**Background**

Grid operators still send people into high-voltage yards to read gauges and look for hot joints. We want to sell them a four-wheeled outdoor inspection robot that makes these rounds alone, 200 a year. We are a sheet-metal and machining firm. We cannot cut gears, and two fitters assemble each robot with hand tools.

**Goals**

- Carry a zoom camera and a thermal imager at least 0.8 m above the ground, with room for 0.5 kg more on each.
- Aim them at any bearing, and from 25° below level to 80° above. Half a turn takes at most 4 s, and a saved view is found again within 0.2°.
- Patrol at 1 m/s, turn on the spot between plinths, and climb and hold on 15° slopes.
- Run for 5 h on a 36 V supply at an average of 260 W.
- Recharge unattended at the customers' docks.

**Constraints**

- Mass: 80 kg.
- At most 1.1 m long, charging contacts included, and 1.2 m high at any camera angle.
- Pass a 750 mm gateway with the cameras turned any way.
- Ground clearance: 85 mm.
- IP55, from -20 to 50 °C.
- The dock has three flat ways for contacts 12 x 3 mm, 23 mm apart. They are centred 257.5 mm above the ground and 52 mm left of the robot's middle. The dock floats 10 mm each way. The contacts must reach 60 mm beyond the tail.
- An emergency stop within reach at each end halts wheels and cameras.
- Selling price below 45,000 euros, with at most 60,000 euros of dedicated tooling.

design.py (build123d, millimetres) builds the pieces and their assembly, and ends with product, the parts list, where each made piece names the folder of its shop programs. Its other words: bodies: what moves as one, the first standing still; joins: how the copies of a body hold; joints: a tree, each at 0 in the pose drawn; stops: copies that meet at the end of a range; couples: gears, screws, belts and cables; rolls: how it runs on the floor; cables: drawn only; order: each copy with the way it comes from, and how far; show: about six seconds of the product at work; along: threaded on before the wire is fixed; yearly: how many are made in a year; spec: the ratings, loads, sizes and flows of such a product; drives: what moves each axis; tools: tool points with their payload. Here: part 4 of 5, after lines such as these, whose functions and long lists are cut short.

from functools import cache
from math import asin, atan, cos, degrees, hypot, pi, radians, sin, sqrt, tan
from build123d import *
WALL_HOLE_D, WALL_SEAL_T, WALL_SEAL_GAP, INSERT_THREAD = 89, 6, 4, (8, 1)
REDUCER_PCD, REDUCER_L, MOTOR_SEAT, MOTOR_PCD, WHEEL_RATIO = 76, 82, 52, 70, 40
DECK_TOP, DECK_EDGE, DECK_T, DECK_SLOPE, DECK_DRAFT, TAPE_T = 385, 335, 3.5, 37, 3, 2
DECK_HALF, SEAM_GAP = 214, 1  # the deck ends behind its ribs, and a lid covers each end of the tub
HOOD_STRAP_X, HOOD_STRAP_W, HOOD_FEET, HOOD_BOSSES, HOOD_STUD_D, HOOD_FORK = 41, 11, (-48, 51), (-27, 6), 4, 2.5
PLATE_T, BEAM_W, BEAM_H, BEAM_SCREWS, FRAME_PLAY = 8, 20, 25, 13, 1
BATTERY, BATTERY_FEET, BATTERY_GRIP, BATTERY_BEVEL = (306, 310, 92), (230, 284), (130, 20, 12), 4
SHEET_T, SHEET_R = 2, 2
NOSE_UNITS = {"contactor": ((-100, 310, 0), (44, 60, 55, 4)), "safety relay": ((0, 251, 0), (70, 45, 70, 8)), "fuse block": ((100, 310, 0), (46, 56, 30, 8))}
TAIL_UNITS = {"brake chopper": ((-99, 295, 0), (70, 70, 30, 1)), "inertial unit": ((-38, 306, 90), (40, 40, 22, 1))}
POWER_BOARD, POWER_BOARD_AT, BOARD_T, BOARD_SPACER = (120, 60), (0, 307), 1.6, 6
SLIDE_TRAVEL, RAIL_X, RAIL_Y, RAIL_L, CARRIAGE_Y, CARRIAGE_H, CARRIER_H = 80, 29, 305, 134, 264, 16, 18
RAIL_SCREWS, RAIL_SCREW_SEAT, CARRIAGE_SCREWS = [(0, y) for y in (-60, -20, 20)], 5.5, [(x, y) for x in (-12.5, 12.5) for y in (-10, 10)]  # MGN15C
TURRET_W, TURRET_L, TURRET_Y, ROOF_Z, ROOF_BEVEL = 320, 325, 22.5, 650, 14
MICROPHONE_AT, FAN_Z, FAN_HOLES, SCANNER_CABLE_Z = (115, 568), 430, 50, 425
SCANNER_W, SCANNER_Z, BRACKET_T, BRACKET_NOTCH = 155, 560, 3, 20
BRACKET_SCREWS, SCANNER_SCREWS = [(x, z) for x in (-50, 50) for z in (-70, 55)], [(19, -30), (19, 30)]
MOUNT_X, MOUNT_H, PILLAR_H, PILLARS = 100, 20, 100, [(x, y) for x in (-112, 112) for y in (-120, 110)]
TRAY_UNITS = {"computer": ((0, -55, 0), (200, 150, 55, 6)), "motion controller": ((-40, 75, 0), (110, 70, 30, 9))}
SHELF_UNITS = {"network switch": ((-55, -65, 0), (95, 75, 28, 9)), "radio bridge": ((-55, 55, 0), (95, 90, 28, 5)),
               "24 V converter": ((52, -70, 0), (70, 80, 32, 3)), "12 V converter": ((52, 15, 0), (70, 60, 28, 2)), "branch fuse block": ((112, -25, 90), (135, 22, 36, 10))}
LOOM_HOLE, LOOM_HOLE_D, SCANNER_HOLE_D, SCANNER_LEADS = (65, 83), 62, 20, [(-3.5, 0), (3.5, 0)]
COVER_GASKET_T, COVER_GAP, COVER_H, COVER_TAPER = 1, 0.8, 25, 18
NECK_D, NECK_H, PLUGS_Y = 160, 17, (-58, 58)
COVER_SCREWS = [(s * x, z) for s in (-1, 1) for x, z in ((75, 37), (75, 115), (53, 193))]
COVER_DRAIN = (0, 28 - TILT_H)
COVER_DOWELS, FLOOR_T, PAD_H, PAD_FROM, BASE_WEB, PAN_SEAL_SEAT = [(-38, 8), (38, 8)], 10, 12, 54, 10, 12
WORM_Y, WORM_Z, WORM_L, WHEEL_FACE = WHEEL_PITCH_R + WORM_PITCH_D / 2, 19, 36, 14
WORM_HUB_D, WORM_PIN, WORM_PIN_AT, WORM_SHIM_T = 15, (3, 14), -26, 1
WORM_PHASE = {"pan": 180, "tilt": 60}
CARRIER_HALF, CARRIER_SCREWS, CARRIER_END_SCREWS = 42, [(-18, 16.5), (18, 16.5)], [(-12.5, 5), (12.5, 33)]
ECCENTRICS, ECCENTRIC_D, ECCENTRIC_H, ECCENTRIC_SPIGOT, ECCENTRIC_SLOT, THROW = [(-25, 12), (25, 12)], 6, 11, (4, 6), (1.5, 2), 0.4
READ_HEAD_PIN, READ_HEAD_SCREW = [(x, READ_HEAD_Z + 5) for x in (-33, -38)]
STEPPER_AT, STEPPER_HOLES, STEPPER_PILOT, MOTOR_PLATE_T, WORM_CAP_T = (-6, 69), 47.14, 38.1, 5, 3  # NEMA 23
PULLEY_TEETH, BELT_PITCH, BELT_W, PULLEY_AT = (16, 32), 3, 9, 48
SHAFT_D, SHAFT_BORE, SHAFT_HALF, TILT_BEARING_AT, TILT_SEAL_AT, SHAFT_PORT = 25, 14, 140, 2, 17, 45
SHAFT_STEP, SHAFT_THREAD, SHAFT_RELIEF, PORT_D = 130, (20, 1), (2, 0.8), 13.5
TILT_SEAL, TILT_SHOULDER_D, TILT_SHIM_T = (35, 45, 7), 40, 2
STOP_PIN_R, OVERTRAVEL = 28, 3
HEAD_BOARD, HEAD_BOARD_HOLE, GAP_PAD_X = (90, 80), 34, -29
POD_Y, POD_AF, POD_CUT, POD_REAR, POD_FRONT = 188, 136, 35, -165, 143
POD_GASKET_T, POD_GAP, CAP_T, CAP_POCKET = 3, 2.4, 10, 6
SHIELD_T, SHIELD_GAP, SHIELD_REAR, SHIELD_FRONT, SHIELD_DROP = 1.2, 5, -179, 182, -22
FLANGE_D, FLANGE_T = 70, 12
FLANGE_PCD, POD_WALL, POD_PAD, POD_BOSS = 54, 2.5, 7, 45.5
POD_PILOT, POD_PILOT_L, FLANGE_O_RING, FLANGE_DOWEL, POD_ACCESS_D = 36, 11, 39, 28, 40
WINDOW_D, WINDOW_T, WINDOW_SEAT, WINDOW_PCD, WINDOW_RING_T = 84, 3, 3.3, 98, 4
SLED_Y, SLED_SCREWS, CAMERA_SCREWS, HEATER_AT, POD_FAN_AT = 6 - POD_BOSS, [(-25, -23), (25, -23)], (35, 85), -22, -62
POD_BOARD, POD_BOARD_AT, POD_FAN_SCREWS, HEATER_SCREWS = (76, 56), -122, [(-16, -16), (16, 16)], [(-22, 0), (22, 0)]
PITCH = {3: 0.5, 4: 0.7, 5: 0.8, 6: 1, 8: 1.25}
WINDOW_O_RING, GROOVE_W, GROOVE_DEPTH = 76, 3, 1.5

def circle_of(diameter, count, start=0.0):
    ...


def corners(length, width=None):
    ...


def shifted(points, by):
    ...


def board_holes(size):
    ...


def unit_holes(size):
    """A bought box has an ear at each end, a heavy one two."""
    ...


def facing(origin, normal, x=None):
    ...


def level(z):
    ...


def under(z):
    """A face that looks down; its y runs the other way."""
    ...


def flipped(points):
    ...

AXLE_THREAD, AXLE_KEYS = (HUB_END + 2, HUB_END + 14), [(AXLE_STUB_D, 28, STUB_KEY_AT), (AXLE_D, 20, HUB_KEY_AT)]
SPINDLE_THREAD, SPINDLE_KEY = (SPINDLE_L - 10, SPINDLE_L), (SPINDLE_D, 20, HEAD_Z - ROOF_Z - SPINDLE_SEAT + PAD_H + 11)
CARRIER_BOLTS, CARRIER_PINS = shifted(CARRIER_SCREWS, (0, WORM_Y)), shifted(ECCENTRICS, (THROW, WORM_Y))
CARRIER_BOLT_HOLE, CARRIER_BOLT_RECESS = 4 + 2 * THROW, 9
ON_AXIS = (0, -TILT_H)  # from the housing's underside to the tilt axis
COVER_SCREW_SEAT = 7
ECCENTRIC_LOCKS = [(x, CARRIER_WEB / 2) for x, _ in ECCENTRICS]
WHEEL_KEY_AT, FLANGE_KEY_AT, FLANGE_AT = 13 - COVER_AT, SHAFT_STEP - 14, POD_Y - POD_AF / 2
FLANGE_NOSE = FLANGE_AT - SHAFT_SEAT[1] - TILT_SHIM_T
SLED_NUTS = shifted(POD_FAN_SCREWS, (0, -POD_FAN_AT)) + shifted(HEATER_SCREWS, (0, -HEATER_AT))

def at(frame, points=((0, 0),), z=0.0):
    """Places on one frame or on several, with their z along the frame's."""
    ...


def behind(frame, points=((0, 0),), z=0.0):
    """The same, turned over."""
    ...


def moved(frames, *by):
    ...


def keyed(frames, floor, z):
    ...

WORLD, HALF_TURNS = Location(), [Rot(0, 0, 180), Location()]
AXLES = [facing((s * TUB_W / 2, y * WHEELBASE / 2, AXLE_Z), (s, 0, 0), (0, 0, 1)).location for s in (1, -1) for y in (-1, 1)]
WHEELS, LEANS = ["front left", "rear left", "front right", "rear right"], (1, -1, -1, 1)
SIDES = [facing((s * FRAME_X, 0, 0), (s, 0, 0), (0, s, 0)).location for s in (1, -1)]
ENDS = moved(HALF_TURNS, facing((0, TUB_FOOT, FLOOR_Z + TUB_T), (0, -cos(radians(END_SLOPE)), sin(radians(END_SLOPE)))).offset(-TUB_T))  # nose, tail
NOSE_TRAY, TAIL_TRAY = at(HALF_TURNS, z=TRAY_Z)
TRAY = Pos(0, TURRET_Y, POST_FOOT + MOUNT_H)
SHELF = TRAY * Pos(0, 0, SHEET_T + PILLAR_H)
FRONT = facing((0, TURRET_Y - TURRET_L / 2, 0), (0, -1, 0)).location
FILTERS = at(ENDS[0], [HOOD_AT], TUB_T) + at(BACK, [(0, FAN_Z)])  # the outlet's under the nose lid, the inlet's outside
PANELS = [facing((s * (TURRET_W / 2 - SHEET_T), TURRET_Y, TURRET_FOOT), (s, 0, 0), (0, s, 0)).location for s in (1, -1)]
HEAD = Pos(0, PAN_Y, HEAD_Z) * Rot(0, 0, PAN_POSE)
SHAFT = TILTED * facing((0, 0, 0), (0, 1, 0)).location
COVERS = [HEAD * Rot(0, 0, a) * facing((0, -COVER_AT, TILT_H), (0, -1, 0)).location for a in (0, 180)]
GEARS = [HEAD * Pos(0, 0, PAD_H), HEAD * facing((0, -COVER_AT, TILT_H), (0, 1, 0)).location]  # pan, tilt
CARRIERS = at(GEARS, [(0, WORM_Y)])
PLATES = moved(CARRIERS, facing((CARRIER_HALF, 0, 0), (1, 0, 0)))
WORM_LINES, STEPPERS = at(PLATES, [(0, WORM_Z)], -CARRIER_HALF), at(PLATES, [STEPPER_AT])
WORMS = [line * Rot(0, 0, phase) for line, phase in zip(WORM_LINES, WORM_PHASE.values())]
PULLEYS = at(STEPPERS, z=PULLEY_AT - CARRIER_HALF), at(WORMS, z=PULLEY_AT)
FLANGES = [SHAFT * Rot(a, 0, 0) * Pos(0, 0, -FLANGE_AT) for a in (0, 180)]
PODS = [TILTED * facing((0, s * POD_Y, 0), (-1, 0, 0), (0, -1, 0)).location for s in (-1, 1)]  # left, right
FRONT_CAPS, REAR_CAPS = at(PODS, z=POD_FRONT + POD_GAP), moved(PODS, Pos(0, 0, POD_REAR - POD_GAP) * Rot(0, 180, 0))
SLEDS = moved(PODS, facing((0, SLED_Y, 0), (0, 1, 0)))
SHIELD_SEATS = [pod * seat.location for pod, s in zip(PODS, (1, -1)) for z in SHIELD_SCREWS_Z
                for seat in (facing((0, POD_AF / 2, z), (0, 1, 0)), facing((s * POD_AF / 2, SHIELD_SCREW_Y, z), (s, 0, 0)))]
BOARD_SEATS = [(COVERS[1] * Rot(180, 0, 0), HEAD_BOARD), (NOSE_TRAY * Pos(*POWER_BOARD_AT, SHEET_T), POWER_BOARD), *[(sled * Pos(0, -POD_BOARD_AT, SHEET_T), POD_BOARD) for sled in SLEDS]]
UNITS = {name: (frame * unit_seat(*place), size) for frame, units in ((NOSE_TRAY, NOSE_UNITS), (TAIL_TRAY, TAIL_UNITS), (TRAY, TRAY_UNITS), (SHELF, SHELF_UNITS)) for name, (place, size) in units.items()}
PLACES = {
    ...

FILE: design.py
    "Side cover": COVERS, "Cover gasket": at(COVERS, [ON_AXIS], -(COVER_GASKET_T + COVER_GAP) / 2), "Cover spacer": at(COVERS, shifted(COVER_SCREWS, ON_AXIS), -COVER_GAP),
    "Cover dowel": at(COVERS, shifted(COVER_DOWELS, ON_AXIS), -8.2),
    "Cover screw": at(COVERS, shifted(COVER_SCREWS, ON_AXIS), COVER_SCREW_SEAT), "Tilt seal": at(COVERS, z=TILT_SEAL_AT), "Drain screw": at(COVERS, [COVER_DRAIN], COVER_H),
    "Worm carrier": CARRIERS, "Pan carrier screw": behind(HEAD, CARRIER_BOLTS, CARRIER_BOLT_RECESS - NECK_H), "Tilt carrier screw": at(COVERS[0], flipped(CARRIER_BOLTS), COVER_H - CARRIER_BOLT_RECESS),
    "Mesh eccentric": at(CARRIERS, ECCENTRICS), "Eccentric set screw": at(moved(CARRIERS, facing((0, ECCENTRICS[0][1] + ECCENTRIC_D / 2 + 5, 0), (0, 1, 0), (-1, 0, 0))), ECCENTRIC_LOCKS),
    "Blanking plug": behind(HEAD, CARRIER_BOLTS, -NECK_H) + at(COVERS, flipped(CARRIER_BOLTS), COVER_H),
    "Worm": WORMS, "Worm shaft": WORMS, "Worm pin": keyed(WORMS, -WORM_PIN[1] / 2, WORM_PIN_AT), "Motor plate": PLATES, "Plate screw": at(PLATES, CARRIER_END_SCREWS, MOTOR_PLATE_T),
    "Worm cap": at(PLATES, z=-2 * CARRIER_HALF - WORM_CAP_T), "Worm cap screw": behind(PLATES, CARRIER_END_SCREWS, -2 * CARRIER_HALF - WORM_CAP_T), "Worm shim": at(PLATES, [(0, WORM_Z)], -WORM_SHIM_T),
    "Stepper motor": STEPPERS, "Stepper rotor": STEPPERS, "Stepper screw": at(STEPPERS, corners(STEPPER_HOLES), MOTOR_PLATE_T),
    "Motor pulley": PULLEYS[0], "Worm pulley": PULLEYS[1], "Pulley set screw, thread lock": keyed(PULLEYS[0], 7.7, 3) + keyed(PULLEYS[1], 8.5, 3),
    "Belt": moved(WORM_LINES, Pos(0, 0, PULLEY_AT + 7.5) * Rot(0, 0, 90 - degrees(atan(STEPPER_AT[0] / (STEPPER_AT[1] - WORM_Z))))),
    "Encoder read head": CARRIERS, "Read head screw": at(moved(CARRIERS, facing((0, -31, 0), (0, -1, 0))), [READ_HEAD_SCREW]),
    "Tilt shaft": [SHAFT], "Tilt shim": at(FLANGES, z=FLANGE_NOSE) + at(COVERS, z=TILT_BEARING_AT - TILT_SHIM_T), "Flange key": [p for s in (-1, 1) for p in keyed([SHAFT], SHAFT_D / 2 - 3.5, s * FLANGE_KEY_AT)],
    "Port sleeve": moved([SHAFT], facing((9, 0, SHAFT_PORT), (1, 0, 0))),
    "Pod flange": FLANGES, "Flange screw": at(FLANGES, circle_of(FLANGE_PCD, 4, 45), FLANGE_T - 5.5), "Stop pin": at(FLANGES[0], [(0, STOP_PIN_R)], FLANGE_T - 8),
    "Flange O-ring": at(FLANGES, z=GROOVE_DEPTH / 2), "Flange dowel": at(FLANGES, [(-FLANGE_DOWEL, 0)], -3.6),
    "Pod washer": behind(FLANGES, z=-POD_PILOT_L), "Pod nut, thread lock": behind(FLANGES, z=-POD_PILOT_L - TILT_SHIM_T), "Pod plug": behind(FLANGES, z=-POD_AF),
    "Left pod body": PODS[:1], "Right pod body": PODS[1:], "Left sunshield": PODS[:1], "Right sunshield": PODS[1:],
    "Shield spacer": SHIELD_SEATS, "Shield screw": at(SHIELD_SEATS, z=SHIELD_GAP + SHIELD_T),
    "Pod gasket": at(FRONT_CAPS + REAR_CAPS, z=-(POD_GASKET_T + POD_GAP) / 2), "Cap spacer": at(FRONT_CAPS + REAR_CAPS, corners(2 * POD_BOSS), -POD_GAP),
    "Front cap": FRONT_CAPS, "Rear cap": REAR_CAPS, "Cap screw": at(FRONT_CAPS + REAR_CAPS, corners(2 * POD_BOSS), CAP_T),
    "Glass window": FRONT_CAPS[:1], "Germanium window": FRONT_CAPS[1:], "Window O-ring": at(FRONT_CAPS, z=WINDOW_T + GROOVE_DEPTH / 2),
    "Window ring": behind(FRONT_CAPS), "Window screw": behind(FRONT_CAPS, circle_of(WINDOW_PCD, 4), -WINDOW_RING_T),
    "Camera sled": SLEDS, "Sled screw": behind(REAR_CAPS, SLED_SCREWS, -SHEET_T), "Zoom camera": PODS[:1], "Thermal imager": PODS[1:], "Camera screw": behind(SLEDS, [(0, -z) for z in CAMERA_SCREWS]),
    "Pod heater": at(SLEDS, [(0, -HEATER_AT)], SHEET_T), "Heater screw": at(SLEDS, shifted(HEATER_SCREWS, (0, -HEATER_AT)), SHEET_T + 4),
    "Pod fan": at(SLEDS, [(0, -POD_FAN_AT)], SHEET_T), "Pod fan screw": at(SLEDS, shifted(POD_FAN_SCREWS, (0, -POD_FAN_AT)), SHEET_T + 10), "Desiccant": behind(SLEDS, [(0, -6)]),
    "Head board": at(BOARD_SEATS[0][0], z=BOARD_SPACER), "Power board": at(BOARD_SEATS[1][0], z=BOARD_SPACER), "Pod board": at([seat for seat, size in BOARD_SEATS[2:]], z=BOARD_SPACER),
    "Board spacer": at(BOARD_SEATS[0][0], board_holes(HEAD_BOARD)), "Board standoff": [p for seat, size in BOARD_SEATS[1:] for p in at(seat, board_holes(size), -SHEET_T)],
    "Sled nut": behind(SLEDS, SLED_NUTS), "Bracket nut": at(FRONT, shifted(BRACKET_SCREWS, (0, SCANNER_Z)), BRACKET_T),
    "Scanner grommet": at(FRONT, [(0, SCANNER_CABLE_Z)]), "Loom grommet": at([TRAY, SHELF], [LOOM_HOLE], SHEET_T),
    "Turret gasket": [Pos(0, TURRET_Y, DECK_TOP)], "Thermal pad": at(BOARD_SEATS[0][0], [(GAP_PAD_X, 0)], -0.5),
    "Board screw": [p for seat, size in BOARD_SEATS for p in at(seat, board_holes(size), BOARD_SPACER + BOARD_T)],
}


# ---------------------------------------------------------------- the list of pieces

SHEET_ALLOY, BAR_ALLOY, PROFILE_ALLOY, CAST_ALLOY = "aluminium 5052-H32", "aluminium 6061-T6", "aluminium 6063-T6", "aluminium A356"
WHITE, BLUE, BLACK, ANODISED = "#eef0ee paint", "#34489c paint", "#232527 plastic", "anodised aluminium"
WHEEL_MOTOR = "servo motor 60 mm, 36 V 200 W, 0.64 N m, 3000 rpm, with 2500-line encoder and 0.65 N m brake with hand release"
REDUCER = "right-angle planetary reducer 40:1, hollow output 16 mm, 60 N m peak"
STEPPER = "stepper motor NEMA 23, 24 V 1.5 A, 0.5 N m, 2 ohm, 3.6 mH, with 1000-line encoder"
PUSH_ROD = "electric linear actuator 24 V, 80 mm, 150 N, with potentiometer and end switches"
RAIL = "profile rail MGN15 with its carriage"
SCANNER_NAME = "outdoor laser scanner, 190 degrees, 80 m, 24 V 22 W"
SLIP_RING_NAME = "capsule slip ring, 24 ways of 2 A, with Ethernet"
STOP_BUTTON = "emergency stop button 22 mm, two normally closed contacts"
WHIP = "whip antenna 2.4 and 5.8 GHz, bulkhead mount"
SEALANT = "neutral-cure silicone sealant"
WORM_WHEEL = "stock worm wheel, module 1.5, 60 throated teeth, bronze"


def made(folder, material, finish, **more):
    return {"folder": folder, "material": material, "finish": finish, **more}


def standard(name, finish="stainless steel"):
    return {"bought": name, "finish": finish}


def bought(name, grams, finish, threads=(), **more):
    return {"bought": name, "grams": grams, "finish": finish, **({"threads": list(threads)} if threads else {}), **more}


def male(size, pitch, length):
    return {"male": True, "d": size, "pitch": pitch, "from": [0, 0, 0], "to": [0, 0, -length]}


def female(size, pitch, start, end):
    return {"male": False, "d": size, "pitch": pitch, "from": list(start), "to": list(end)}


def tapped_holes(size, plane, points, depth):
    return [female(size, PITCH[size], plane.from_local_coords((x, y, 0)), plane.from_local_coords((x, y, -depth))) for x, y in points]


CAMERA_FOOT = [female(6.35, 1.27, (0, SLED_Y + SHEET_T, z), (0, SLED_Y + SHEET_T + 8, z)) for z in CAMERA_SCREWS]
# Screws in metal come with a locking patch (DIN 267-28), which also seals their threads; those that turn get liquid thread lock.
# Buttons, key switch, microphone and antennas come with their panel seals.
PIECES = {
    "Tub pan": made("tub_pan", SHEET_ALLOY, BLUE),
    "Tub nose": made("tub_nose", SHEET_ALLOY, BLUE),
    "Tub tail": made("tub_tail", SHEET_ALLOY, BLUE),
    "Rim side": made("rim_side", PROFILE_ALLOY, BLUE),
    "Rim end": made("rim_end", PROFILE_ALLOY, BLUE),
    "Rim corner": made("rim_corner", PROFILE_ALLOY, BLUE),
    "Deck": made("deck", "ASA", "#eef0ee plastic"),
    "Nose lid": made("nose_lid", "ASA", "#eef0ee plastic"),
    "Tail lid": made("tail_lid", "ASA", "#eef0ee plastic"),
    "Deck bearer": made("deck_bearer", "ASA", "#eef0ee plastic"),
    "Gutter": made("gutter", SHEET_ALLOY, WHITE),
    "Gutter screw": standard("ISO7380 M4x6"),
    "Gutter sealant": bought(SEALANT, 1, "#eef0ee rubber", material="silicone"),
    "Gutter tape": bought("self-adhesive EPDM foam sealing tape 6 x 3", 1, "black rubber", material="foam"),
    "Lid tape": bought("self-adhesive EPDM foam sealing tape 14 x 3", 8, "black rubber", material="foam"),
    "Deck tape": bought("self-adhesive EPDM foam sealing tape 14 x 3", 4, "black rubber", material="foam"),
    "Deck screw": standard("ISO7380 M4x12"),
    "Deck washer": bought("EPDM sealing washer 4 x 8 x 1", 0.05, "grey rubber", material="rubber EPDM"),
    "Deck spacer": bought("stainless spacer 4.3 x 7 x 2", 0.4, "stainless steel"),
    "Hood": made("hood", "ASA", BLACK),
    "Hood strap": made("hood_strap", "stainless steel 304", "stainless steel"),
    "Hood strap screw": standard("TAPPING 2.9x9.5"),
    "Hood screw": standard("TAPPING 2.9x9.5", "zinc steel"),
    "Hood stud": bought("shoulder screw DIN 923 M3 x 2.5, stainless", 1, "stainless steel", [male(3, PITCH[3], 4.5)]),
    "Hood nut": standard("ISO4035 M3"),
    "Ultrasonic sensor": bought("ultrasonic range sensor with sealed transducers, IP67, 24 V 0.3 W, 0.2 to 4 m", 40, BLACK),
    "Sensor grommet": bought("sealing grommet 10 mm, for a 3 mm cable", 1, "black rubber", material="rubber EPDM"),
    "Outlet grille": bought("louvred weather grille 66 mm", 25, BLACK, tapped_holes(4, under(0), corners(FAN_HOLES), 9)),
    "Charging socket": bought("charging socket 16 mm with screw cap, IP67, 48 V 10 A", 30, BLACK, [male(16, 1.5, 14)]),
    "Sensor screw": standard("TAPPING 2.9x9.5"),
    "Stop button body": bought(STOP_BUTTON, 60, "chrome", [male(22, 1.5, 14)]),
    "Stop button": bought(STOP_BUTTON, 15, "#d8222e plastic"),
    "Stop button nut": bought("panel nut M22 x 1.5", 8, "nickel", [female(22, 1.5, (0, 0, 5), (0, 0, 0))]),
    "Key switch": bought("key switch 16 mm, 48 V 3 A, wakes the battery", 35, "chrome", [male(16, 1.5, 16)]),
    "Microphone": bought("weatherproof USB microphone 5 V 0.2 W", 25, BLACK, [male(16, 1.5, 14)]),
    "Panel nut": standard("ISO4035 M16x1.5"),
    "Antenna base": bought(WHIP, 30, "stainless steel", [male(6, 1, 12)]),
    "Antenna whip": bought(WHIP, 20, BLACK),
    "Antenna nut": standard("ISO4032 M6"),
    "Satellite antenna": bought("GNSS antenna, through-hole puck, 5 V", 70, "#b4dccb plastic", [male(12, 1, 14)]),
    "Satellite antenna nut": standard("ISO4035 M12x1"),
    "Side plate": made("side_plate", BAR_ALLOY, ANODISED),
    "Post beam": made("post_beam", BAR_ALLOY, ANODISED),
    "Tray beam": made("tray_beam", BAR_ALLOY, ANODISED),
    "Frame foot": made("frame_foot", BAR_ALLOY, ANODISED),
    "Foot screw": standard("ISO10642 M5x16"),
    "Floor washer": bought("bonded washer M6, 6.7 x 11 x 1", 0.4, "stainless steel"),
    "Floor screw": standard("ISO7380 M6x16"),
    "Frame screw": standard("ISO10642 M5x16"),
    "Battery": bought("LiFePO4 battery 36 V 50 Ah with protection and thermistor, 80 A, IP67, insulated and self-warming for charging in frost", 15000, "#2b3138 plastic",
                      tapped_holes(6, under(0), corners(*BATTERY_FEET), 13)),
    "Drain valve": bought("one-way silicone drain valve for an 8 mm hole", 1, "black rubber", material="silicone"),
    "Battery hatch": made("battery_hatch", SHEET_ALLOY, BLUE),
    "Hatch pin": bought("self-clinching tapered pilot pin 6 x 16, stainless", 3, "stainless steel"),
    "Hatch O-ring": bought("O-ring 430 x 2 EPDM", 4, "black rubber", material="rubber EPDM"),
    "Hatch nut": standard("CLINCH M5"),
    "Hatch washer": bought("bonded washer M5, 5.7 x 10 x 1", 0.4, "stainless steel"),
    "Hatch screw": standard("ISO7380 M5x12"),
    "Battery washer": bought("bonded washer M6, 6.7 x 11 x 1", 0.4, "stainless steel"),
    "Battery screw": standard("ISO7380 M6x16"),
    "Nose tray": made("nose_tray", SHEET_ALLOY, ANODISED),
    "Tail tray": made("tail_tray", SHEET_ALLOY, ANODISED),
    "Tray screw": standard("ISO4762 M4x8"),
    "Tongue screw": standard("ISO4762 M4x8"),
    "Servo driver": bought("servo driver 36 V, 10 A, 30 A peak, CAN, with brake output and two-channel safe torque off", 220, BLACK),
    "Driver screw": standard("ISO4762 M4x8"),
    "Contactor": bought("DC contactor 48 V 100 A, coil 24 V, with mirror contact and precharge stage", 300, BLACK),
    "Safety relay": bought("safety relay 24 V, two channels, four contacts of 6 A, monitored reset and feedback loop", 180, "yellow plastic"),
    "Fuse block": bought("fuse block 58 V: 80 A main, 2 x 30 A, 15 A, 10 A", 110, BLACK),
    "Brake chopper": bought("brake chopper with resistor and thermal cut-out, clamps at 45 V, 5 A", 220, "aluminium"),
    "Inertial unit": bought("inertial measurement unit 24 V 0.5 W", 60, "orange plastic"),
    "Computer": bought("fanless computer 24 V 30 W, six serial ports", 1400, "dark grey paint"),
    "Motion controller": bought("motion controller 24 V 3 W, CAN, with a 2 A bridge output", 180, "grey paint"),
    "Network switch": bought("Ethernet switch 12 V 3 W, eight ports", 170, "dark grey paint"),
    "Radio bridge": bought("5.8 GHz radio bridge 12 V 8 W, three outside antennas", 200, "grey paint"),
    "24 V converter": bought("isolated DC converter 36 V to 24 V 10 A", 260, "aluminium"),
    "12 V converter": bought("isolated DC converter 36 V to 12 V 5 A", 170, "aluminium"),
    "Branch fuse block": bought("blade fuse block 32 V, two rails, ten ways: 2 x 4 A, 3 x 3 A, 5 x 2 A", 110, BLACK),
    "Unit screw": standard("ISO4762 M4x8"),
    "Unit nut": standard("CLINCH M4", "zinc steel"),
    "Slide rail": bought(RAIL, 140, "steel"),
    "Slide carriage": bought(RAIL, 60, "steel", tapped_holes(3, level(CARRIAGE_H), CARRIAGE_SCREWS, 4.5)),
    "Rail screw": standard("ISO4762 M3x10"),
    "Rail nut": standard("CLINCH M3", "zinc steel"),
    "Push rod case": bought(PUSH_ROD, 160, "aluminium"),
    "Push rod": bought(PUSH_ROD, 40, "chrome", tapped_holes(5, Plane.XY, [(0, 0)], 9)),
    "Slide screw": standard("ISO4762 M4x8"),
    "Slide nut": standard("CLINCH M4", "zinc steel"),
    "Contact carrier": made("contact_carrier", "acetal (POM)", BLACK),
    "Carriage screw": standard("ISO4762 M3x16"),
    "Rod screw": standard("ISO4762 M5x16"),
    "Contact blade": made("contact_blade", "copper", "silver"),
    "Blade washer": standard("DIN137 M4"),
    "Blade screw": standard("ISO4762 M4x12"),
    "Blade seal": made("blade_seal", "rubber EPDM", "black rubber"),
    "Blade guide": made("blade_guide", "acetal (POM)", BLACK),
    "Guide screw": standard("TAPPING 2.9x9.5"),
    "Reducer case": bought(REDUCER, 1000, "aluminium", tapped_holes(5, Plane.XY, circle_of(REDUCER_PCD, 4, 45), 11) + tapped_holes(4, facing((MOTOR_SEAT, 0, -REDUCER_L), (1, 0, 0)), circle_of(MOTOR_PCD, 4, 45), 10)),
    "Reducer output": bought(REDUCER, 330, "steel"),
    "Reducer input": bought(REDUCER, 100, "steel"),
    "Reducer screw": standard("ISO10642 M5x16"),
    "Wheel motor": bought(WHEEL_MOTOR, 1000, "black paint"),
    "Wheel motor rotor": bought(WHEEL_MOTOR, 250, "steel"),
    "Brake lever": bought(WHEEL_MOTOR, 15, "red paint"),
    "Motor screw": standard("ISO4762 M4x16"),
    "Axle housing": made("axle_housing", BAR_ALLOY, ANODISED),
    "Wall seal": made("wall_seal", "foam", "black rubber"),
    "Thread insert": bought("stainless thread insert M6 in M8 x 1, 8 long, with locking patch", 1.4, "stainless steel", [male(*INSERT_THREAD, PLATE_T), *tapped_holes(6, Plane.XY, [(0, 0)], PLATE_T)]),
    "Housing washer": bought("bonded washer M6, 6.7 x 11 x 1", 0.4, "stainless steel"),
    "Housing screw": standard("ISO4762 M6x25"),
    "Axle bearing inner ring": standard("BEARING 6204"),
    "Axle bearing outer ring": standard("BEARING 6204"),
    "Axle": made("axle", "alloy steel 42CrMo4", "blackened steel", threads=[{"male": True, "d": 16, "pitch": 1.5, "from": [0, 0, AXLE_THREAD[1]], "to": [0, 0, AXLE_THREAD[0]]}]),
    "Bearing spacer": made("bearing_spacer", "free-cutting steel 11SMnPb30", "zinc steel"),
    "Hub shim": bought("support ring DIN 988 20 x 28 x 2", 5, "steel"),
    "Axle seal": bought("shaft seal DIN 3760 32 x 47 x 7 NBR", 12, "black rubber", material="rubber NBR"),
    "Reducer key": bought("parallel key DIN 6885 A 5 x 5 x 28", 5, "steel"),
    "Hub key": bought("parallel key DIN 6885 A 6 x 6 x 20", 5, "steel"),
    "Wheel hub": made("wheel_hub", "aluminium 7075-T6", ANODISED),
    "Axle washer": standard("ISO7089 M16"),
    "Axle nut, thread lock": standard("ISO4035 M16x1.5"),
    "Wheel rim": made("wheel_rim", CAST_ALLOY, "polished aluminium"),
    "Tyre": bought("foam-filled block-tread tyre 13 x 3.00-8", 1400, "#38383a rubber", material="rubber NR"),
    "Bead ring": made("bead_ring", BAR_ALLOY, ANODISED),
    "Bead screw, thread lock": standard("ISO4762 M5x12"),
    "Wheel screw, thread lock": standard("ISO4762 M8x20"),
    "Post": made("post", BAR_ALLOY, ANODISED),
    "Post screw": standard("ISO4762 M6x35"),
    "Roof plate": made("roof_plate", BAR_ALLOY, ANODISED),
    "Roof screw": standard("ISO4762 M5x16"),
    "Roof spacer": bought("aluminium spacer 8.5 x 18 x 10", 5, "aluminium"),
    "Turret shell": made("turret_shell", SHEET_ALLOY, WHITE),
    "Roof sealant": bought(SEALANT, 7, "grey rubber", material="silicone"),
    "Shell screw": standard("ISO7380 M4x10"),
    "Side panel": made("side_panel", SHEET_ALLOY, WHITE),
    "Panel screw": bought("knurled knob screw M5 x 8, stainless with a black head 14 x 10", 4, BLACK, [male(5, PITCH[5], 8)]),
    "Panel tape": bought("self-adhesive EPDM foam sealing tape 8 x 4.5", 2, "black rubber", material="foam"),
    "Corner seal": bought("self-adhesive soft EPDM foam sealing strip 7 x 7", 2, "black rubber", material="foam"),
    "Turret fan": bought("fan 60 x 60 x 20, 12 V 1.5 W, with thermostat and M4 inserts", 50, BLACK, tapped_holes(4, under(0), corners(FAN_HOLES), 10)),
    "Filter frame": bought("frame of a 60 mm fan filter, ABS", 10, BLACK, material="ABS"),
    "Filter screw": standard("ISO7380 M4x12"),
    "Filter cover": bought("snap-on louvred cover of a 60 mm fan filter, ABS, IP55", 30, BLACK, material="ABS"),
    "Scanner bracket": made("scanner_bracket", SHEET_ALLOY, "#3a4044 paint"),
    "Bracket screw": standard("ISO4762 M5x8"),
    "Laser scanner": bought(SCANNER_NAME, 2900, "#d3d0c6 paint", [t for s in (-1, 1) for t in tapped_holes(6, facing((s * (SCANNER_W / 2 - BRACKET_T), 0, 0), (s, 0, 0), (0, -1, 0)), SCANNER_SCREWS, 10)]),
    "Scanner window": bought(SCANNER_NAME, 400, "#1c2024 plastic"),
    "Scanner plug": bought(SCANNER_NAME, 400, "#4b5558 paint"),
    "Scanner screw": standard("ISO7380 M6x12"),
    "Rubber mount": bought("anti-vibration mount 15 x 20, M4 stud and M4 hole", 9, "black rubber", [male(4, 0.7, 8), *tapped_holes(4, level(MOUNT_H), [(0, 0)], 7)]),
    "Mount screw": standard("ISO4762 M4x8"),
    "Electronics tray": made("electronics_tray", SHEET_ALLOY, ANODISED),
    "Electronics shelf": made("electronics_shelf", SHEET_ALLOY, ANODISED),
    "Pillar": bought("aluminium hexagon pillar M4 x 100", 14, "aluminium", tapped_holes(4, level(PILLAR_H), [(0, 0)], 10) + tapped_holes(4, under(0), [(0, 0)], 10)),
    "Pillar screw": standard("ISO4762 M4x8"),
    "Pan base": made("pan_base", BAR_ALLOY, WHITE),
    "Base washer": bought("bonded washer M8, 8.7 x 16 x 1", 1, "stainless steel"),
    "Base tape": bought("self-adhesive EPDM foam sealing tape 5 x 3", 2, "black rubber", material="foam"),
    "Base screw": standard("ISO4762 M8x30"),
    "Pan seal": bought("shaft seal DIN 3760 80 x 100 x 10 NBR", 45, "black rubber", material="rubber NBR"),
    "Pan spindle": made("pan_spindle", "stainless steel 303", "stainless steel", threads=[dict(male=True, d=40, pitch=1.5, **{"from": [0, 0, SPINDLE_THREAD[1]], "to": [0, 0, SPINDLE_THREAD[0]]})]),
    "Spindle screw": standard("ISO4762 M6x20"),
    "Spindle dowel": standard("ISO2338 4x12"),
    "Pan bearing inner ring": bought("angular-contact ball bearing 7008, 40 x 68 x 15", 80, "steel"),
    "Pan bearing outer ring": bought("angular-contact ball bearing 7008, 40 x 68 x 15", 110, "steel"),
    "Pan spacer": made("pan_spacer", "stainless steel 303", "stainless steel"),
    "Pan key": bought("parallel key DIN 6885 A 8 x 7 x 20", 8, "steel"),
    "Pan wheel": bought(f"{WORM_WHEEL}, bore 40 with keyway", 758, "bronze", material="phosphor bronze"),
    "Pan locknut": bought("self-locking shaft nut KM8, M40 x 1.5", 80, "steel", [female(40, 1.5, (0, 0, 0), (0, 0, 9))]),
    "Encoder ring": bought("magnetic ring for an absolute encoder, 70 x 84", 20, "dark grey plastic"),
    "Slip ring": bought(SLIP_RING_NAME, 45, BLACK),
    "Slip ring rotor": bought(SLIP_RING_NAME, 10, BLACK),
    "Slip ring screw": standard("ISO7045 M3x6"),
    "Slip ring fork": made("slip_ring_fork", SHEET_ALLOY, ANODISED),
    "Fork screw": standard("ISO4762 M4x8"),
    "Pan neck": made("pan_neck", BAR_ALLOY, WHITE),
    "Neck screw": standard("ISO4762 M5x20"),
    "Head housing": made("head_housing", CAST_ALLOY, WHITE),
    "Plug screw": standard("ISO7380 M4x6"),
    "Side cover": made("side_cover", CAST_ALLOY, WHITE),
    "Cover gasket": made("cover_gasket", "rubber EPDM", "black rubber"),
    "Cover spacer": bought("stainless spacer 4.3 x 7 x 0.8", 0.2, "stainless steel"),
    "Cover dowel": standard("ISO2338 4x12"),
    "Cover screw": standard("ISO4762 M4x16", "blackened steel"),
    "Drain screw": standard("ISO7380 M4x6"),
    "Tilt seal": bought("shaft seal DIN 3760 35 x 45 x 7 NBR", 9, "black rubber", material="rubber NBR"),
    "Tilt bearing inner ring": standard("BEARING 6005"),
    "Tilt bearing outer ring": standard("BEARING 6005"),
    "Worm carrier": made("worm_carrier", BAR_ALLOY, "aluminium"),
    "Mesh eccentric": made("mesh_eccentric", "stainless steel 303", "stainless steel"),
    "Eccentric set screw": standard("ISO4026 M3x5"),
    "Pan carrier screw": standard("ISO4762 M4x30"),
    "Tilt carrier screw": standard("ISO4762 M4x25"),
    "Blanking plug": bought("ribbed silicone blanking plug for an 8 mm hole", 0.3, "#eef0ee rubber", material="silicone"),
    "Worm": bought("stock worm, module 1.5, one start, pitch diameter 20, bore 10, hardened steel with ground flanks", 79, "steel", material="case-hardening steel 16MnCr5"),
    "Worm shaft": made("worm_shaft", "alloy steel 42CrMo4", "steel"),
    "Worm pin": standard("ISO2338 3x14"),
    "Worm bearing inner ring": standard("BEARING 6000"),
    "Worm bearing outer ring": standard("BEARING 6000"),
    "Worm shim": bought("shim rings DIN 988 19 x 26, 1 mm in all", 2, "steel"),  # the pack is chosen, in steps of 0.05, to leave the worm no end play
    "Motor plate": made("motor_plate", BAR_ALLOY, "aluminium"),
    "Plate screw": standard("ISO7380 M4x12"),
    "Worm cap": made("worm_cap", BAR_ALLOY, "aluminium"),
    "Worm cap screw": standard("ISO4762 M4x8"),
    "Stepper motor": bought(STEPPER, 430, "black paint", tapped_holes(4, Plane.XY, corners(STEPPER_HOLES), 7)),
    "Stepper rotor": bought(STEPPER, 110, "steel"),
    "Stepper screw": standard("ISO7380 M4x10"),
    "Motor pulley": bought("toothed pulley HTD 3M, 16 teeth, bore 6.35", 8, "aluminium", tapped_holes(3, facing((8, 0, 3), (1, 0, 0)), [(0, 0)], 4.8)),
    "Worm pulley": bought("toothed pulley HTD 3M, 32 teeth, bore 8", 26, "aluminium", tapped_holes(3, facing((9, 0, 3), (1, 0, 0)), [(0, 0)], 5)),
    "Pulley set screw, thread lock": standard("ISO4026 M3x5"),
    "Belt": bought("toothed belt HTD 174-3M-9, 3 mm pitch", 4, "black rubber", material="rubber CR"),
    "Encoder read head": bought("absolute encoder read head, 17 bits, 5 V", 8, BLACK),
    "Read head screw": standard("ISO4762 M3x20"),
    "Tilt shaft": made("tilt_shaft", "stainless steel 303", "stainless steel",
                       threads=[{"male": True, "d": SHAFT_THREAD[0], "pitch": SHAFT_THREAD[1], "from": [0, 0, s * SHAFT_HALF], "to": [0, 0, s * (SHAFT_STEP + SHAFT_RELIEF[0])]} for s in (-1, 1)]),
    "Tilt wheel": bought(f"{WORM_WHEEL}, bore 25 with keyway", 829, "bronze", material="phosphor bronze"),
    "Tilt shim": bought("narrow shim rings 25 x 32, 2 mm in all", 5, "steel"),  # the pack behind the last cover is chosen to leave 0.05 of end play
    "Flange O-ring": standard("ORING 39x2", "black rubber"),
    "Port sleeve": bought("rubber cable sleeve 11 x 14 x 7", 0.5, "black rubber", material="rubber EPDM"),
    "Flange key": bought("parallel key DIN 6885 A 6 x 6 x 20", 5, "steel"),
    "Pod flange": made("pod_flange", "aluminium 7075-T6", "black anodised aluminium"),
    "Flange screw": standard("ISO4762 M5x12"),
    "Stop pin": bought("hardened dowel pin ISO 8734 5 x 14", 2, "steel"),
    "Flange dowel": standard("ISO2338 4x12"),
    "Pod washer": bought("hardened washer 20 x 32 x 2", 8, "steel"),
    "Pod nut, thread lock": bought("shaft nut KM4, M20 x 1", 19, "steel", [female(*SHAFT_THREAD, (0, 0, 0), (0, 0, 6))]),
    "Pod plug": bought("ribbed silicone blanking plug for a 40 mm hole", 6, "#eef0ee rubber", material="silicone"),
    "Left pod body": made("left_pod_body", PROFILE_ALLOY, WHITE),
    "Right pod body": made("right_pod_body", PROFILE_ALLOY, WHITE),
    "Left sunshield": made("left_sunshield", SHEET_ALLOY, WHITE),
    "Right sunshield": made("right_sunshield", SHEET_ALLOY, WHITE),
    "Shield spacer": bought("aluminium spacer 4.3 x 9 x 5", 1, "aluminium"),
    "Shield screw": standard("ISO7380 M4x12"),
    "Pod gasket": made("pod_gasket", "rubber EPDM", "black rubber"),
    "Cap spacer": bought("stainless spacer 4.3 x 7 x 2.4", 0.5, "stainless steel"),
    "Front cap": made("front_cap", BAR_ALLOY, WHITE),
    "Rear cap": made("rear_cap", BAR_ALLOY, WHITE),
    "Cap screw": standard("ISO10642 M4x20", WHITE),
    "Glass window": bought("coated glass window 84 x 3", 42, "clear", material="glass"),
    "Germanium window": bought("coated germanium window 84 x 3", 88, "#2a2733 paint", material="glass"),
    "Window O-ring": standard("ORING 76x2", "black rubber"),
    "Window ring": made("window_ring", SHEET_ALLOY, ANODISED),
    "Window screw": standard("ISO7045 M3x8"),
    "Camera sled": made("camera_sled", SHEET_ALLOY, ANODISED),
    "Sled screw": standard("ISO7045 M3x6"),
    "Zoom camera": bought("1080p network camera, 30x zoom, 12 V 5 W", 450, BLACK, CAMERA_FOOT),
    "Thermal imager": bought("thermal imager 640 x 480, autofocus, 12 V 4 W", 550, "dark grey paint", CAMERA_FOOT),
    "Camera screw": bought("camera screw 1/4-20 x 8", 4, "stainless steel", [male(6.35, 1.27, 8)]),
    "Pod heater": bought("self-limiting PTC heater 12 V 10 W", 10, "aluminium"),
    "Heater screw": standard("ISO7045 M3x8"),
    "Pod fan": bought("fan 40 x 40 x 10, 12 V 0.8 W", 15, BLACK),
    "Pod fan screw": standard("ISO4762 M3x16"),
    "Desiccant": bought("self-adhesive silica gel pack 10 g", 12, "white plastic"),
    "Power board": made("power_board", "FR4", "green"),
    "Head board": made("head_board", "FR4", "green"),
    "Pod board": made("pod_board", "FR4", "green"),
    "Board spacer": bought("hexagon spacer M3 x 6, male and female", 1, "nickel", [male(3, 0.5, 5), *tapped_holes(3, level(BOARD_SPACER), [(0, 0)], 5)]),
    "Board standoff": standard("STANDOFF M3x8", "zinc steel"),
    "Sled nut": standard("CLINCH M3", "zinc steel"),
    "Bracket nut": standard("CLINCH M5"),
    "Scanner grommet": bought("rubber grommet 20 mm, two ways", 3, "black rubber", material="rubber EPDM"),
    "Loom grommet": bought("rubber grommet 62 mm, open", 6, "black rubber", material="rubber EPDM"),
    "Vent mat": bought("water-repellent filter mat 58 x 5", 2, "dark grey rubber", material="foam"),
    "Thermal pad": bought("self-adhesive silicone thermal gap pad 10 x 54 x 6.5, 3 W/mK", 9, "grey rubber", material="silicone"),
    "Turret gasket": made("turret_gasket", "foam", "black rubber"),
    "Board screw": standard("ISO7045 M3x6"),
}


# ---------------------------------------------------------------- bodies, joints and the order of assembly

def copies(name, part=0, of=1):
    """The names of a piece's copies, or of one of so many equal shares of them."""
    count = len(PLACES[name]) // of
    return [f"{name}-{k + 1}" for k in range(part * count, (part + 1) * count)]


def shares(part, of, *names):
    return [copy for name in names for copy in copies(name, part, of)]


def numbered(name, *numbers):
    return [f"{name}-{k}" for k in numbers]


def place_of(copy):
    name, _, number = copy.rpartition("-")
    return PLACES[name][int(number) - 1]


def point(frame, *p):
    return [round(v, 3) for v in (frame * Pos(*p)).position]


def way(frame, direction=(0, 0, 1)):
    return [round(v, 6) + 0.0 for v in ((frame * Pos(*direction)).position - frame.position).normalized()]


UP, DOWN, SIDEWAYS = (0, 0, 1), (0, 0, -1), (1, 0, 0)


def put(names, travel, direction=UP):
    """Steps that bring copies in along one of their own axes, those that come the same way together."""
    steps = {}
    for copy in [names] if isinstance(names, str) else names:
        steps.setdefault(tuple(way(place_of(copy), direction)), []).append(copy)
    return [{"put": together, "from": list(source), "travel": travel} for source, together in steps.items()]


def put_round(names, *moves, frame=WORLD):
    """A step that brings copies in round corners; the moves lead from their place outward, along the frame's axes."""
    return [{"put": [names] if isinstance(names, str) else names, "path": [point(Pos(-frame.position) * frame, *move) for move in moves]}]

def group(name, first, *steps):
    return [{"group": name, "steps": [{"put": [first] if isinstance(first, str) else first}, *[step for some in steps for step in some]]}]


def bring(name, travel, frame=WORLD, direction=UP):
    return [{"put": [f"@{name}"], "from": way(frame, direction), "travel": travel}]


def gunned(name):
    return [{"put": [copy], "in_place": "poured"} for copy in copies(name)]


def bearing(kind, number):
    return [f"{kind} bearing {ring} ring-{number}" for ring in ("inner", "outer")]


def unit_fasteners(kind, units):
    """The copies of the screws or nuts that hold these units."""
    owners = [name for name, (_, size) in UNITS.items() for _ in unit_holes(size)]
    return [copy for copy, owner in zip(copies(kind), owners) if owner in units]


def unit_steps(units, travel):
    return [step for name in units for step in put(f"{name[0].upper()}{name[1:]}-1", travel)] + put(unit_fasteners("Unit screw", units), travel)


def board_steps(board, k, travel=40):
    return put(board, travel) + put(copies("Board screw", k, 4), travel - 20)


def deck_screw_steps(lids):
    return [step for name in ("Deck washer", "Deck screw") for step in put([copy for copy in copies(name) if (abs(place_of(copy).position.Y) > DECK_HALF) == lids], 20)]


def reducer_steps(k):
    return [{"put": shares(k, 4, "Reducer case", "Reducer output", "Reducer input"), "from": way(AXLES[k], DOWN), "travel": 30}] + put(copies("Reducer screw", k, 4), 30)


def motor_steps(k):
    return put(shares(k, 4, "Wheel motor", "Wheel motor rotor", "Brake lever"), 220) + put(copies("Motor screw", k, 4), 200)


def side_steps(k):
    return group(f"side {k + 1}", f"Side plate-{k + 1}", put(copies("Thread insert", k, 2), 20), put(copies("Frame foot", k, 2), 20, (-1, 0, 0)), put(copies("Foot screw", k, 2), 25),
                 reducer_steps(2 * k), reducer_steps(2 * k + 1), put(copies("Servo driver", k, 2), 120), put(copies("Driver screw", k, 2), 40))


def portal_steps(k):
    return group(f"portal {k + 1}", f"Post beam-{k + 1}", put(copies("Post", k, 2), 30), put(copies("Post screw", k, 2), 50)) + bring(f"portal {k + 1}", 60)


def axle_steps(k):
    n = k + 1
    return (group(f"axle {n}", f"Axle housing-{n}", put(bearing("Axle", 2 * n - 1), 30, DOWN), put(f"Axle-{n}", 110, DOWN), put(f"Bearing spacer-{n}", 90), put(bearing("Axle", 2 * n), 75),
                  put(f"Hub shim-{n}", 60), put(f"Axle seal-{n}", 60), put(f"Hub key-{n}", 50), put(f"Reducer key-{n}", 50), put(f"Wall seal-{n}", 70, DOWN))
            + bring(f"axle {n}", 90, AXLES[k]) + put(copies("Housing washer", k, 4), 90) + put(copies("Housing screw", k, 4), 110)
            + put(f"Wheel hub-{n}", 60) + put(f"Axle washer-{n}", 25) + put(f"Axle nut, thread lock-{n}", 25))


def wheel_steps(k):
    n = k + 1
    return (group(f"wheel {n}", f"Wheel rim-{n}", put(f"Tyre-{n}", 90, DOWN), put(f"Bead ring-{n}", 30, DOWN), put(copies("Bead screw, thread lock", k, 4), 25))
            + bring(f"wheel {n}", 90, AXLES[k]) + put(copies("Wheel screw, thread lock", k, 4), 35))


def worm_steps(k):
    n = k + 1
    return (group(f"worm {n}", f"Worm shaft-{n}", put(f"Worm-{n}", 70, DOWN), put(f"Worm pin-{n}", 20)) + bring(f"worm {n}", 100, WORMS[k])
            + put(bearing("Worm", 2 * n - 1), 20, DOWN) + put(bearing("Worm", 2 * n), 45) + put(f"Worm cap-{n}", 20, DOWN) + put(copies("Worm cap screw", k, 2), 20))


def stepper_steps(k):
    n = k + 1
    return (put(f"Encoder read head-{n}", 20, (0, -1, 0)) + put(f"Read head screw-{n}", 30) + put(f"Worm shim-{n}", 35) + put(f"Motor plate-{n}", 35) + put(copies("Plate screw", k, 2), 30)
            + put(shares(k, 2, "Stepper motor", "Stepper rotor"), 100, DOWN) + put(copies("Stepper screw", k, 2), 30) + put(f"Motor pulley-{n}", 25) + put(f"Worm pulley-{n}", 25)
            + put(numbered("Pulley set screw, thread lock", n, n + 2), 30) + [{"put": [f"Belt-{n}"], "in_place": "wound"}])  # the endless belt is laid on with the motor loose


def worm_drive_steps(k, screws):
    """The worm slides sideways into its wheel's throat. The eccentrics are turned until the wheel has its backlash, then the carrier is screwed tight."""
    name = f"worm drive {k + 1}"
    return (group(name, f"Worm carrier-{k + 1}", worm_steps(k), stepper_steps(k)) + bring(name, 90, GEARS[k], (0, 1, 0))
            + put_round(copies("Mesh eccentric", k, 2), (0, 0, 14), (0, 40, 0), frame=GEARS[k]) + put(copies("Eccentric set screw", k, 2), 20) + put(copies(screws), 60))


def pod_steps(k):
    """The open pod goes on the shaft; its feed is drawn out at the back and plugged to the board before the sled is pushed home."""
    n, side = k + 1, ("Left", "Right")[k]
    return (group(f"pod {n}", f"{side} pod body-1", group(f"flange {n}", f"Pod flange-{n}", put(f"Flange dowel-{n}", 20, DOWN), put(f"Flange O-ring-{n}", 20, DOWN), [] if k else put("Stop pin-1", 20)),
                  bring(f"flange {n}", 20, FLANGES[k]), put(copies("Flange screw", k, 2), 25),
                  group(f"window {n}", f"Front cap-{n}", put(f"Window O-ring-{n}", 20, DOWN), put(("Glass window-1", "Germanium window-1")[k], 20, DOWN), put(f"Window ring-{n}", 20), put(copies("Window screw", k, 2), 20)),
                  put(f"Pod gasket-{n}", 20), put(copies("Cap spacer", k, 4), 20), bring(f"window {n}", 30, FRONT_CAPS[k]), put(copies("Cap screw", k, 4), 30))
            + put(f"Tilt shim-{n}", 60, DOWN) + put(f"Flange key-{n}", 100) + bring(f"pod {n}", 60, FLANGES[k], DOWN) + put(f"Pod washer-{n}", 140) + put(f"Pod nut, thread lock-{n}", 140) + put(f"Pod plug-{n}", 20)
            + group(f"sled {n}", f"Rear cap-{n}", put(f"Pod gasket-{n + 2}", 20, DOWN), put(copies("Cap spacer", k + 2, 4), 20, DOWN), put(f"Camera sled-{n}", 20, (0, -1, 0)), put(copies("Sled screw", k, 2), 20), put(copies("Sled nut", k, 2), 20),
                    put(copies("Board standoff", k + 1, 3), 20, DOWN), board_steps(f"Pod board-{n}", k + 2), put(f"Pod fan-{n}", 110), put(copies("Pod fan screw", k, 2), 25), put(f"Pod heater-{n}", 110), put(copies("Heater screw", k, 2), 20),
                    put(("Zoom camera-1", "Thermal imager-1")[k], 110, (0, 1, 0)), put(copies("Camera screw", k, 2), 30), put(f"Desiccant-{n}", 30))
            + bring(f"sled {n}", 330, REAR_CAPS[k]) + put(copies("Cap screw", k + 2, 4), 30) + put(copies("Shield spacer", k, 2), 20)
            + put(f"{side} sunshield-1", 60, (1 - 2 * k, 1, 0)) + put(copies("Shield screw", k, 2), 25))


# The head is built on the bench with its base, and parts from the robot at the base's four screws; turned by 45 degrees it clears a straight driver
HEAD_STEPS = group(
    "head", "Head housing-1", put(copies("Cover dowel"), 20), put(copies("Plug screw"), 20),
    group("neck", "Pan neck-1", put(bearing("Pan", 1), 30, DOWN), put("Pan spindle-1", 100, DOWN), put("Pan spacer-1", 80), put(bearing("Pan", 2), 70), put("Pan key-1", 70), put("Pan wheel-1", 50),
          put("Pan locknut-1", 20), put("Encoder ring-1", 20), put(["Slip ring-1", "Slip ring rotor-1"], 50), put(copies("Slip ring screw"), 20)),
    bring("neck", 80, HEAD, DOWN), put(copies("Neck screw"), 50), worm_drive_steps(0, "Pan carrier screw"),
    put_round("Slip ring fork-1", (0, 0, 8), (0, -120, 0), frame=HEAD), put(copies("Fork screw"), 20),
    put(copies("Cover gasket"), 20), put(copies("Cover spacer"), 20),
    group("tilt side", "Side cover-1", put(bearing("Tilt", 1), 30, DOWN), put("Tilt seal-1", 20),
          group("tilt shaft", "Tilt shaft-1", put("Hub key-5", 20), put("Tilt wheel-1", 100, DOWN), put("Encoder ring-2", 210), put(copies("Tilt shim", 1, 2), 70), put("Port sleeve-1", 20)),
          bring("tilt shaft", 170, SHAFT), worm_drive_steps(1, "Tilt carrier screw")),
    bring("tilt side", 230, COVERS[0]), put(copies("Cover screw", 0, 2), 35),
    group("board side", "Side cover-2", put(bearing("Tilt", 2), 30, DOWN), put("Tilt seal-2", 20), put(copies("Board spacer"), 20), put("Thermal pad-1", 20), board_steps("Head board-1", 0)),
    bring("board side", 80, COVERS[1]), put(copies("Cover screw", 1, 2), 35), put(copies("Blanking plug"), 20), put(copies("Drain screw"), 20),
    group("base", "Pan base-1", put("Spindle dowel-1", 50), put("Pan seal-1", 25), put("Base tape-1", 20, DOWN)), bring("base", 60, WORLD, DOWN), put(copies("Spindle screw"), 40),
    pod_steps(0), pod_steps(1))

FRAME_STEPS = group(
    "frame", copies("Tray beam"), side_steps(0), bring("side 1", 150, SIDES[0]), put(numbered("Frame screw", 5, 6, 7, 8), 25),
    side_steps(1), bring("side 2", 150, SIDES[1]), put(numbered("Frame screw", 13, 14, 15, 16), 25),
    group("nose tray", "Nose tray-1", put(copies("Board standoff", 0, 3), 20, DOWN), put(unit_fasteners("Unit nut", NOSE_UNITS), 20)), bring("nose tray", 260, NOSE_TRAY, (0, 1, 0)),
    group("tail tray", "Tail tray-1", put(unit_fasteners("Unit nut", TAIL_UNITS) + copies("Slide nut") + copies("Rail nut"), 20)),
    bring("tail tray", 260, TAIL_TRAY, (0, 1, 0)), put(copies("Tray screw"), 20), put(copies("Tongue screw"), 20),
    portal_steps(0), portal_steps(1), put(numbered("Frame screw", 1, 2, 3, 4, 9, 10, 11, 12), 25))

# What wears or clogs goes in last, through the lids' openings, and comes out the same way
SERVICE_STEPS = [step for steps in (
    put_round("Vent mat-1", (0, 0, 12), (0, 170, 0), frame=FILTERS[0]), put_round("Filter cover-1", (0, 0, 8), (0, 50, 0), (0, 110, 70), frame=FILTERS[0]), put("Vent mat-2", 20), put("Filter cover-2", 20),
    board_steps("Power board-1", 1, 170), unit_steps(NOSE_UNITS, 170),
    put(["Slide rail-1", "Slide carriage-1"], 170), [{**step, "aside": {"Slide carriage-1": [0, SLIDE_TRAVEL + 6, 0]}} for step in put(copies("Rail screw"), 170)],
    put_round(["Push rod case-1", "Push rod-1"], (0, 0, 50), (0, 95, 0), (0, 0, 120)), put(copies("Slide screw"), 170),
    put("Contact carrier-1", 170), put(copies("Carriage screw"), 150), put("Rod screw-1", 25), unit_steps(TAIL_UNITS, 170),
    put(copies("Contact blade"), 220, (0, 1, 0)), put(copies("Blade washer"), 150), put(copies("Blade screw"), 150), *[motor_steps(k) for k in range(4)]) for step in steps]

ORDER = [step for steps in (
    [{"put": ["Tub pan-1"]}], put(copies("Hatch nut"), 20), put("Tub nose-1", 60, DOWN), put("Tub tail-1", 60, DOWN), put(copies("Rim side"), 40, (0, 1, 0)), put(copies("Rim end"), 40, (0, 1, 0)), put(copies("Rim corner"), 40, (0, 1, 0)),
    put(copies("Sensor grommet"), 20), put(copies("Hood stud"), 20), put(copies("Hood nut"), 20), put("Outlet grille-1", 20), put("Filter frame-1", 20), put(copies("Filter screw", 0, 2), 20),
    put("Blade seal-1", 20), put("Blade guide-1", 20), put(copies("Guide screw"), 20),
    *[group(f"hood {k + 1}", f"Hood-{k + 1}", put(f"Ultrasonic sensor-{k + 1}", 70, DOWN), put(copies("Sensor screw", k, 2), 20),
            put(copies("Hood strap", k, 2), 90, (0, -1, 0)), put(copies("Hood strap screw", k, 2), 20))
      + put_round(f"@hood {k + 1}", (0, HOOD_FORK + 4, 0), (0, 0, -60), frame=ENDS[k]) for k in (0, 1)],
    put(copies("Hood screw"), 20),
    put("Key switch-1", 60), put("Panel nut-1", 40),
    FRAME_STEPS, bring("frame", 280), put(copies("Floor washer"), 20), put(copies("Floor screw"), 25), *[axle_steps(k) for k in range(4)], put("Charging socket-1", 40), put("Panel nut-3", 30),
    put(copies("Rubber mount"), 20), put(copies("Gutter"), 30), put(copies("Gutter screw"), 20), gunned("Gutter sealant"),
    put(copies("Deck tape"), 30), put(copies("Lid tape"), 30), put(copies("Deck spacer"), 20),
    group("deck", "Deck-1", put(copies("Deck bearer"), 50, DOWN), put(numbered("Gutter tape", 1, 3), 50, DOWN)), bring("deck", 310), deck_screw_steps(lids=False),
    put("Turret gasket-1", 300), group("electronics", "Electronics tray-1", put(unit_fasteners("Unit nut", TRAY_UNITS), 20), put("Loom grommet-1", 20), unit_steps(TRAY_UNITS, 80),
          put(copies("Pillar"), 60), put(copies("Pillar screw", 0, 2), 20),
          group("shelf", "Electronics shelf-1", put(unit_fasteners("Unit nut", SHELF_UNITS), 20), put("Loom grommet-2", 20), unit_steps(SHELF_UNITS, 80)), bring("shelf", 30), put(copies("Pillar screw", 1, 2), 45)),
    bring("electronics", 260), put(copies("Mount screw"), 20), put("Roof plate-1", 30), put(copies("Roof screw"), 25), put(copies("Roof spacer"), 20),
    group("shell", "Turret shell-1", gunned("Roof sealant"), put("Turret fan-1", 30), put("Filter frame-2", 20), put(copies("Filter screw", 1, 2), 20),
          put("Scanner bracket-1", 20), put(copies("Bracket nut"), 30), put(copies("Bracket screw"), 20), put("Scanner grommet-1", 20)),
    bring("shell", 290), put(copies("Shell screw"), 20), put(copies("Corner seal", 0, 2), 20, (-1, 0, 0)), put(copies("Corner seal", 1, 2), 20, SIDEWAYS), put("Microphone-1", 40), put("Panel nut-2", 30),
    put_round(["Laser scanner-1", "Scanner window-1", "Scanner plug-1"], (0, -45, 0), (0, 0, 280)), put(copies("Scanner screw"), 20),
    *[put(shares(k, 2, "Stop button body", "Stop button"), 70) for k in (0, 1)], put(copies("Stop button nut"), 55),
    HEAD_STEPS, bring("head", 30), *[put_round(copy, (0, 0, 32), (0, 60 * y, 0)) for name in ("Base washer", "Base screw") for copy, (_, y) in zip(copies(name), corners(2))],
    *[group(f"panel {n}", f"Side panel-{n}", put(f"Panel tape-{n}", 20)) + bring(f"panel {n}", 40, PANELS[n - 1]) for n in (1, 2)], put(copies("Panel screw"), 20), SERVICE_STEPS,
    group("battery", "Battery hatch-1", put(copies("Hatch pin"), 25, DOWN), put("Hatch O-ring-1", 20), put(copies("Drain valve"), 20, DOWN), put("Battery-1", 20), put(copies("Battery washer"), 20), put(copies("Battery screw"), 25)),
    # On its lift table the battery is plugged to the leads that hang out of the floor, raised, and held there until its screws are in
    bring("battery", 150, WORLD, DOWN), put(copies("Hatch washer"), 20), put(copies("Hatch screw"), 20), *[wheel_steps(k) for k in range(4)],
    group("nose lid", "Nose lid-1", put("Satellite antenna-1", 25), put("Satellite antenna nut-1", 20), put("Gutter tape-2", 50, DOWN)), bring("nose lid", 60),
    group("tail lid", "Tail lid-1", *[put(shares(k, 3, "Antenna base", "Antenna whip"), 25) for k in range(3)], put(copies("Antenna nut"), 20), put("Gutter tape-4", 50, DOWN)), bring("tail lid", 60),
    deck_screw_steps(lids=True)) for step in steps]

TURNING = ("Reducer output", "Reducer key", "Axle", "Axle bearing inner ring", "Bearing spacer", "Hub shim", "Wheel hub", "Axle washer", "Axle nut, thread lock",
           "Wheel rim", "Tyre", "Bead ring", "Bead screw, thread lock", "Wheel screw, thread lock")
BODIES = {
    "chassis": ["Tub pan-1"],
    **{f"{wheel} wheel": shares(k, 4, *TURNING) + [f"Hub key-{k + 1}"] for k, wheel in enumerate(WHEELS)},
    **{f"{wheel} rotor": shares(k, 4, "Wheel motor rotor", "Reducer input") for k, wheel in enumerate(WHEELS)},
    "charging head": shares(0, 1, "Slide carriage", "Push rod", "Contact carrier", "Carriage screw", "Rod screw", "Contact blade", "Blade washer", "Blade screw"),
    "head": shares(0, 1, "Pan neck", "Pan bearing outer ring", "Neck screw", "Head housing", "Plug screw", "Side cover", "Cover gasket", "Cover spacer", "Blanking plug", "Cover dowel", "Cover screw", "Tilt seal",
                   "Tilt bearing outer ring", "Slip ring rotor", "Slip ring fork", "Fork screw", "Worm carrier", "Pan carrier screw", "Tilt carrier screw", "Worm bearing outer ring", "Worm shim", "Motor plate",
                   "Plate screw", "Worm cap", "Worm cap screw", "Stepper motor", "Stepper screw", "Belt", "Encoder read head", "Read head screw", "Head board", "Board spacer", "Thermal pad",
                   "Mesh eccentric", "Eccentric set screw", "Drain screw") + copies("Board screw", 0, 4),
    "pods": shares(0, 1, "Tilt shaft", "Tilt wheel", "Tilt shim", "Flange O-ring", "Port sleeve", "Tilt bearing inner ring", "Flange key", "Pod flange", "Flange screw", "Stop pin", "Flange dowel",
                   "Pod washer", "Pod nut, thread lock", "Pod plug", "Left pod body", "Right pod body",
                   "Left sunshield", "Right sunshield", "Shield spacer", "Shield screw", "Pod gasket", "Cap spacer", "Front cap", "Rear cap", "Cap screw", "Glass window", "Germanium window", "Window O-ring",
                   "Window ring", "Window screw", "Camera sled", "Sled screw", "Zoom camera", "Thermal imager", "Camera screw", "Pod heater", "Heater screw", "Pod fan", "Pod fan screw", "Desiccant", "Pod board", "Sled nut")
    + copies("Board standoff")[4:] + copies("Board screw", 1, 2) + ["Hub key-5", "Encoder ring-2"],
    **{f"{axis} worm": shares(k, 2, "Worm", "Worm shaft", "Worm pin", "Worm bearing inner ring", "Worm pulley") + [f"Pulley set screw, thread lock-{k + 3}"] for k, axis in enumerate(WORM_PHASE)},
    **{f"{axis} rotor": shares(k, 2, "Stepper rotor", "Motor pulley") + [f"Pulley set screw, thread lock-{k + 1}"] for k, axis in enumerate(WORM_PHASE)},
}


def pairs(first, second, kind):
    """Each copy of the first piece joined to its share of the second's."""
    count = len(PLACES[first])
    return [[one, other, kind] for k, one in enumerate(copies(first)) for other in copies(second, k, count)]


# The tub's seams are TIG welded and dressed; the rim is stitched on and sealed. Self-adhesive foams and packs stand as glued, clinched nuts as pressed
JOINS = [*pairs("Tub pan", "Tub nose", "weld"), *pairs("Tub pan", "Tub tail", "weld"), *pairs("Tub pan", "Rim side", "weld"),
         ["Tub tail-1", "Rim end-1", "weld"], ["Tub nose-1", "Rim end-2", "weld"],
         *[[f"Rim corner-{k + 1}", other, "weld"] for k, (x, y) in enumerate(corners(2)) for other in (f"Rim side-{1 + (x < 0)}", f"Rim end-{1 + (y < 0)}", "Tub nose-1" if y < 0 else "Tub tail-1")],
         *[[f"{tape}-{n}", f"{rim}-{3 - n}", "glue"] for tape, rim in (("Deck tape", "Rim side"), ("Lid tape", "Rim end")) for n in (1, 2)],
         *pairs("Deck", "Deck bearer", "glue"), *[[cover, tape, "glue"] for cover, tape in zip(("Deck-1", "Nose lid-1", "Deck-1", "Tail lid-1"), copies("Gutter tape"))],
         *pairs("Side panel", "Panel tape", "glue"), *pairs("Pan base", "Base tape", "glue"), *pairs("Camera sled", "Desiccant", "glue"),
         ["Pan wheel-1", "Encoder ring-1", "glue"], ["Tilt wheel-1", "Encoder ring-2", "glue"],
